**Kick-off: adapter from a CF40 vacuum flange to a 1/4 inch male face seal**

Laboratories and vacuum equipment builders need to connect a small gas, vent, sampling or gauge line to a standard chamber port. We will offer an adapter with a CF40 knife-edge flange on one side and a 1/4 inch male metal-gasket face seal on the other. Plan on 1,500 a year at a middle price: buyers compare, but a leaking adapter costs them a pump-down.

**Fixed interfaces**
- Port: CF40 to ISO 3669. Outside at most 70 mm, thickness 12.7 mm to suit standard bolt sets, six M6 or 1/4-28 bolts on 58.7 mm. Copper gasket 48.15 x 37 x 2.0 mm in a 48.3 mm recess; knife edge on 41.9 mm, 0.65 mm deep, flank 20 degrees.
- Line: gasket 11.9 x 5.6 x 0.7 mm, sealing circle 7.85 mm, 0.4 mm proud. The gasket's retainer fits an 11.4 mm nose. The female nut is 9/16-18 UNF, its thread starting 4.8 mm behind the seal. Line bore is 4.6 mm.
- Fitters hold our side with a 5/8 inch spanner.

Users supply gaskets, bolts and nut.

**Targets**
- At most 40 mm from the port's face to the line's seal; space behind chambers is tight.
- Conductance of at least 0.25 l/s for air in molecular flow.
- Ultra-high vacuum inside, atmosphere outside; line gas never above 1 bar absolute.
- Repeated bake-out at 450 °C.
- Helium leak rate below 1e-9 standard cm³/s. Every seal and joint must be testable from outside with the adapter mounted.
- Survives a 250 N sideways push at the line end, and 16 N m from the nut if the holding spanner slips.

**Means**
We are a vacuum hardware shop with sawing, CNC turning and milling, sheet work, tube bending, TIG welding, brazing, cleaning and leak testing. Outside suppliers do casting, forging, laser cutting, grinding, plating and polishing.

---

**What the brief really asks**

Both ends are fixed by standards. My freedom lies between them: how a 70 mm disc and a 14 mm threaded nose become one leak-tight thing within 40 mm.

Three demands shape that middle. Ultra-high vacuum and 450 °C rule out elastomers, grease and any gas pocket that opens only slowly into the chamber. The sideways push has a lever of up to the whole length behind the flange. The nut's 16 N m must reach the flange even when nobody holds the adapter.

**One piece, a loose nut, or two pieces**

Turning everything from one bar avoids a joint. But a 70 mm bar 36 mm long holds 138 cm³, about 1.1 kg of steel, for an adapter of 0.36 kg. The line end also wants electropolishing for a clean bore, and that would round the knife edge unless it were masked.

The second option is a gland on 1/4 inch tube with a loose male nut, the tube welded into the flange. Inside the nut, only a tube of 6.35 mm with a 4.57 mm bore carries the push. Its section modulus is 18.4 mm³, so 250 N at 23.3 mm gives 317 MPa. Annealed 316L yields at about 170 MPa, so the tube bends.

I choose two solid turned pieces, welded: a flange, and a body with nose, thread and hexagon in one. The blanks weigh about 0.5 kg together, and each piece gets its own finish.

**Where the weld goes**

A continuous weld outside, round the hexagon, is the easiest to reach. It would leave the slit round the body open to the vacuum, and gas trapped there would seep out for days. So the seal weld sits at the vacuum end. The body has a 7.45 mm stub that runs through the flange and ends 2 mm under the flange's face, level with a lip on the flange. A TIG ring fuses the two lips without filler.

Both lips are 0.85 mm thick, so they melt evenly. A relief groove 1.5 mm wide and 1.5 mm deep surrounds the flange's lip; without it the heat would run off into solid steel. The lips lie 0.8 mm below the recess floor in a 12.2 mm pocket, open to the torch and about 16 mm inside the knife edge.

The reamed 7.5 mm hole guides the stub over only 3.45 mm. Behind that the flange is drilled out to 10 mm, which leaves room for rinse water to leave and for helium to reach the weld's root. Three vents, 4 x 0.5 mm, lead from this room out under the hexagon.

**Carrying the nut's torque**

The stub has a torsion modulus of 70 mm³. At 16 N m it would see 228 MPa in shear, where 316L yields at about 98. A seal ring fused 0.85 mm deep on 7.5 mm would see about 213 MPa. Neither can take the torque.

So the hexagon sits on the flange's back and is stitched there. Three fillets, leg 1.5 mm and 8 mm long, go on the flats between the vents, and the vents stay open. With a 1.06 mm throat their polar moment is 1.06 x 3 x (8 x 7.93² + 8³/12), about 1,730 mm⁴. The furthest point lies 8.9 mm out:
- Torque: 16,000 x 8.9 / 1,730 = 82 MPa.
- Push at the very tip: 250 x 23.3 x 8.9 / 865 = 60 MPa.

Both are under 98 MPa, the first without much to spare.

**The port side**

The 48.3 mm recess centres the copper ring and traps it. With both lands touching, the knife tips stand 1.3 mm apart, so each bites 0.35 mm into the 2 mm copper. The 20 degree flank ends 1.45 mm deep in a flat 1 mm wide at the wall.

Two leak grooves, 1.5 mm wide and 2.3 mm deep, run from that flat out through the rim. Helium blown into one passes round the gasket's outer edge and leaves by the other. They end 2.45 mm outside the knife tip, so they leave the sealing flank whole, and they lie midway between bolt holes. The six 6.7 mm holes clear either bolt.

**The line side**

The sealing bead is an arc of 0.8 mm radius, 0.4 mm proud on 7.85 mm. Behind it come the 11.4 mm nose, a 12.2 mm collar and 7.6 mm of thread. The neck behind the thread is also 12.2 mm, just under the thread's root, so the threading tool runs out freely. At the neck's rear end the push gives only 250 x 15.7 / 175 = 22 MPa.

The hexagon is 15.85 mm across flats for the 5/8 inch spanner and 7.6 mm long.

The bore is 4.53 mm, straight through. With its end effect it conducts 12 x 0.453³ / (3.4 + 0.6) = 0.28 l/s. A 4 mm bore would give only 0.20.

**Steels and machining**

The flange is 304, which is hard enough to cut annealed copper many times and costs less than 316L. The body is 316L, for its long gas-wetted bore and its welds. Both are austenitic and fuse together well.

At 1,500 a year, in lots of a few hundred, CNC turning from bar suits both; forging or casting tools would not pay, and castings risk porosity.

- **Flange:** back, rim and centre hole are turned first. Then the whole sealing side is turned in one chucking, so that land, recess and knife edge run true to each other. Holes, leak grooves and the relief round the lip are milled in one clamping.
- **Body:** the stub is turned, flats and vents are milled, and the sealing end is turned last with bead and thread in one chucking. It is then electropolished. The bore is more than 7 diameters long, so it is drilled in pecks and reamed.

Bar, filler wire and packing are bought, and the electropolishing goes to an outside supplier.

**Putting it together**

1. Clean and inspect both pieces.
2. Push the stub in from the back until the hexagon seats.
3. Shield the knife edge and bead, purge with argon, and weld the three stitches.
4. Fuse the lips in one ring; helium test through the vents.
5. Pickle the welds, passivate, clean, dry, cap and bag.

**Check against the brief**

- **Port and line interfaces:** met; outside 69.3 mm, thickness 12.7 mm. The bore is 0.07 mm under the line's 4.6 mm.
- **Spanner:** met, 15.85 mm across flats.
- **Length, 40 mm:** met, 36.0 mm from port face to bead crest.
- **Conductance, 0.25 l/s:** met by calculation, 0.28 l/s.
- **Ultra-high vacuum:** to be tested. All wetted surfaces are bare stainless steel and no closed pocket faces the vacuum.
- **Line gas to 1 bar absolute:** met; the pressure across the walls never exceeds one atmosphere. The adapter must not be sold on the face seal's own high pressure rating, which the flange does not share.
- **Bake-out at 450 °C:** to be tested over repeated bakes; both steels stand the heat. The user must fit a stainless line gasket, since nickel ones stop at about 316 °C.
- **Leak rate:** to be tested on every adapter.
- **Testable from outside:** met for the port gasket, through the grooves, and for the weld, through the vents. The line gasket sits inside the user's nut, which must let helium in.
- **Push of 250 N and torque of 16 N m:** to be tested. The hexagon's corner chamfer leaves a gap that grows to 0.55 mm under the stitch ends. The welder must fill it, or the throat is thinner than I reckoned.
- **Middle price:** not costed.

Two weaknesses remain. The line seal has no hard stop, so an over-tightened nut crushes its gasket. And because the pieces are welded, a scratch across either sealing edge scraps the whole adapter.

design.py (build123d, millimetres) builds the pieces and their assembly, and ends with product, the parts list, where each made piece names the folder of its shop programs. Its other words: joins: how the copies of a body hold; order: each copy with the way it comes from, and how far; stands: false if it is held, hung or bolted down; mounted: what a wall, door or bench holds; yearly: how many are made in a year; spec: the ratings, loads, sizes and flows of such a product.

FILE: design.py
"""Vacuum adapter, CF40 flange to 1/4 inch male face seal: two turned pieces, welded."""
from math import atan2, cos, degrees, radians, sin, tan

from build123d import *


# Flange: CF40 (2.75 inch), ISO 3669. Depths count from the land.
FLANGE_D = 69.3
FLANGE_T = 12.7
RIM_CHAMFER = 0.8
BOLTS = 6
BOLT_CIRCLE = 58.7
BOLT_HOLE_D = 6.7                # clears M6 and 1/4-28
BOLT_START = 180 / BOLTS         # the leak grooves lie midway between holes
HOLE_CHAMFER = 0.4
RECESS_D = 48.3                  # centres and traps the copper gasket
KNIFE_D = 41.9
KNIFE_DEPTH = 0.65
KNIFE_ANGLE = 20
FOOT_W = 1                       # flat between flank and wall, clear of the gasket
FLOOR_DEPTH = 1.2
LEAK_W = 1.5
LEAK_DEPTH = 2.3

# Seal weld: two lips of one thickness, on flange and stub, inside a relief groove.
SEAT_D = 7.5                     # reamed, centres the stub
LIP_T, LIP_DEPTH = 0.85, 2
RELIEF_W, RELIEF_DEPTH = 1.5, 3.5
CLEARANCE_D, CLEARANCE_L = 10, 6.5           # room round the stub for rinse and helium
CLEARANCE_CHAMFER, DRILL_POINT = 0.3, 118

# Body: 1/4 inch male metal-gasket face seal. Lengths count from the bead's crest.
BORE_D = 4.53
BEAD_D, BEAD_H, BEAD_R = 7.85, 0.4, 0.8
NOSE_D, NOSE_END = 11.4, 2.8     # takes the gasket's retainer
NOSE_CHAMFER = 0.4
COLLAR_D, COLLAR_END = 12.2, 4.8
THREAD_D, THREAD_PITCH = 14.29, 1.411        # 9/16-18 UNF
THREAD_END = 12.4
NECK_D = 12.2
HEX_AF = 15.85                   # takes a 5/8 inch spanner
HEX_CORNERS = 18.1               # turned, which breaks the six edges
HEX_START = 15.7
HEX_END = 23.3                   # sits on the flange's back
HEX_CHAMFER_ANGLE = 30
HEX_TURN = 42                    # from a leak groove to a corner
STUB_D = SEAT_D - 0.05
MOUTH_ANGLE = 60                 # thins the stub's end to its lip
VENTS, VENT_W, VENT_DEPTH = 3, 4, 0.5        # under every second flat
VENT_CIRCLE = 12                 # centres of their inner ends

KNIFE_Z = FLANGE_T - KNIFE_DEPTH
FOOT_Z = KNIFE_Z - ((RECESS_D - KNIFE_D) / 2 - FOOT_W) * tan(radians(KNIFE_ANGLE))
FLOOR_Z = FLANGE_T - FLOOR_DEPTH
LIP_Z = FLANGE_T - LIP_DEPTH
LIP_D = SEAT_D + 2 * LIP_T
POCKET_D = LIP_D + 2 * RELIEF_W
CLEARANCE_TIP = CLEARANCE_L + CLEARANCE_D / 2 / tan(radians(DRILL_POINT / 2))
MOUTH_D = STUB_D - 2 * LIP_T
CREST_START = COLLAR_END + (THREAD_D - COLLAR_D) / 2
CREST_END = THREAD_END - (THREAD_D - NECK_D) / 2
HEX_CHAMFER = (HEX_CORNERS - HEX_AF) / 2 * tan(radians(HEX_CHAMFER_ANGLE))
BODY_L = HEX_END + LIP_Z


def make_flange():
    """Back on z = 0, sealing face up."""
    front, back = Plane.XY.offset(FLANGE_T), Plane.XY.rotated((180, 0, 0))
    with BuildPart() as flange:
        with BuildSketch():
            Circle(FLANGE_D / 2)
        extrude(amount=FLANGE_T)
        chamfer(flange.edges().filter_by(GeomType.CIRCLE), RIM_CHAMFER)
        # gasket recess and knife edge
        with BuildSketch(Plane.XZ):
            Polygon((0, FLOOR_Z), (KNIFE_D / 2, FLOOR_Z), (KNIFE_D / 2, KNIFE_Z), (RECESS_D / 2 - FOOT_W, FOOT_Z),
                    (RECESS_D / 2, FOOT_Z), (RECESS_D / 2, FLANGE_T), (0, FLANGE_T), align=None)
        revolve(axis=Axis.Z, mode=Mode.SUBTRACT)
        # weld pocket, and the relief groove round the lip
        with Locations(front):
            Hole(POCKET_D / 2, LIP_DEPTH)
        with BuildSketch(front):
            Circle(POCKET_D / 2)
            Circle(LIP_D / 2, mode=Mode.SUBTRACT)
        extrude(amount=-RELIEF_DEPTH, mode=Mode.SUBTRACT)
        # seat for the stub, drilled clear from the back
        Hole(SEAT_D / 2)
        with BuildSketch(Plane.XZ):
            Polygon((0, 0), (CLEARANCE_D / 2 + CLEARANCE_CHAMFER, 0), (CLEARANCE_D / 2, CLEARANCE_CHAMFER),
                    (CLEARANCE_D / 2, CLEARANCE_L), (0, CLEARANCE_TIP), align=None)
        revolve(axis=Axis.Z, mode=Mode.SUBTRACT)
        # bolt holes, chamfered at both ends
        for side in (front, back):
            with Locations(side), PolarLocations(BOLT_CIRCLE / 2, BOLTS, BOLT_START):
                CounterSinkHole(BOLT_HOLE_D / 2, BOLT_HOLE_D / 2 + HOLE_CHAMFER, counter_sink_angle=90)
        # leak grooves, from the flat at the foot of the recess wall out through the rim
        with BuildSketch(front):
            with PolarLocations((RECESS_D + FLANGE_D) / 4, 2):
                SlotCenterToCenter((FLANGE_D - RECESS_D) / 2, LEAK_W)
        extrude(amount=-LEAK_DEPTH, mode=Mode.SUBTRACT)
    return flange.part


def make_body():
    """Bead's crest on z = 0, stub up."""
    with BuildPart() as body:
        with BuildSketch(Plane.XZ):
            Polygon((0, BEAD_H), (NOSE_D / 2 - NOSE_CHAMFER, BEAD_H),
                    (NOSE_D / 2, BEAD_H + NOSE_CHAMFER), (NOSE_D / 2, NOSE_END),
                    (COLLAR_D / 2, NOSE_END), (COLLAR_D / 2, COLLAR_END),
                    (THREAD_D / 2, CREST_START), (THREAD_D / 2, CREST_END),
                    (NECK_D / 2, THREAD_END), (NECK_D / 2, HEX_START),
                    (HEX_AF / 2, HEX_START), (HEX_CORNERS / 2, HEX_START + HEX_CHAMFER),
                    (HEX_CORNERS / 2, HEX_END - HEX_CHAMFER), (HEX_AF / 2, HEX_END),
                    (STUB_D / 2, HEX_END), (STUB_D / 2, BODY_L), (0, BODY_L), align=None)
            # sealing bead
            with Locations((BEAD_D / 2, BEAD_R)):
                Circle(BEAD_R)
        revolve(axis=Axis.Z)
        # spanner flats
        with BuildSketch():
            RegularPolygon(HEX_AF / 2, 6, major_radius=False)
        extrude(amount=BODY_L, mode=Mode.INTERSECT)
        # bore and weld lip
        with Locations((0, 0, BODY_L)):
            CounterSinkHole(BORE_D / 2, MOUTH_D / 2, counter_sink_angle=MOUTH_ANGLE)
        # vents, from the room round the stub out under the hexagon
        with BuildSketch(Plane.XY.offset(HEX_END)):
            with PolarLocations((VENT_CIRCLE + HEX_CORNERS) / 4, VENTS, 90):
                SlotCenterToCenter((HEX_CORNERS - VENT_CIRCLE) / 2, VENT_W)
        extrude(amount=-VENT_DEPTH, mode=Mode.SUBTRACT)
    return body.part


NOSE_EDGE_R = NOSE_D / 2 - NOSE_CHAMFER
LEAN = atan2(HEX_END - BEAD_H, FLANGE_D / 2 - RIM_CHAMFER - NOSE_EDGE_R)
ROLL = 60
POSE = Pos(0, 0, NOSE_EDGE_R * sin(LEAN) - BEAD_H * cos(LEAN)) * Rot(0, degrees(LEAN), 0) * Rot(0, 0, ROLL)
AXIS = [sin(LEAN), 0, cos(LEAN)]


def on_axis(length):
    """The point of the axis that lies so far from the bead's crest."""
    return list((POSE * Pos(0, 0, length)).position)


if __name__ == "__main__":
    assembly = Compound(children=[
        POSE * Location((0, 0, HEX_END)) * make_flange(),  # Flange-1
        POSE * Location((0, 0, 0), (0, 0, HEX_TURN)) * make_body(),  # Body-1
    ])

product = {
    "name": "CF40 flange to 1/4 inch male face seal adapter",
    "yearly": 1500,
    "pieces": {
        "Flange": {"folder": "flange", "material": "stainless steel 304", "finish": "stainless steel"},
        "Body": {"folder": "body", "material": "stainless steel 316L", "finish": "stainless steel",
                 "threads": [{"male": True, "d": THREAD_D, "pitch": THREAD_PITCH,
                              "from": [0, 0, COLLAR_END], "to": [0, 0, THREAD_END]}]},
    },
    # The seal is one TIG ring on the vacuum side, which fuses the two lips without filler.
    # Outside, three TIG stitches (leg 1.5, 8 long, 316L filler) on the flats between the vents
    # bear the nut's torque of 16 N m. The beads are not drawn
    "joins": [["Body-1", "Flange-1", "weld"]],
    "order": [{"put": ["Flange-1"]},
              {"put": ["Body-1"], "from": [-a for a in AXIS], "travel": FLANGE_T}],
    "stands": False,
    "mounted": ["Flange-1"],
    "spec": {
        "mates": [["Flange-1", "CF40 flange", on_axis(HEX_END + FLANGE_T), AXIS],
                  ["Body-1", "face seal 1/4 male", on_axis(0), [-a for a in AXIS]]],
        "vacuum": ["Flange-1", "Body-1"],
        "wetted": ["Flange-1", "Body-1"],
        "mbar": 1e-13, "bar": 1, "bake_c": 450, "range_c": [-200, 450], "grams": 360,
        # a hand's full push across the nose
        "loads": [{"on": "Body-1", "newtons": 250, "way": [0, 1, 0], "at": on_axis(NOSE_END)}],
        "flows": [{"of": "nitrogen", "bar": 1, "in": on_axis(1), "out": on_axis(BODY_L - 1), "bore": 4.3}],
    },
}
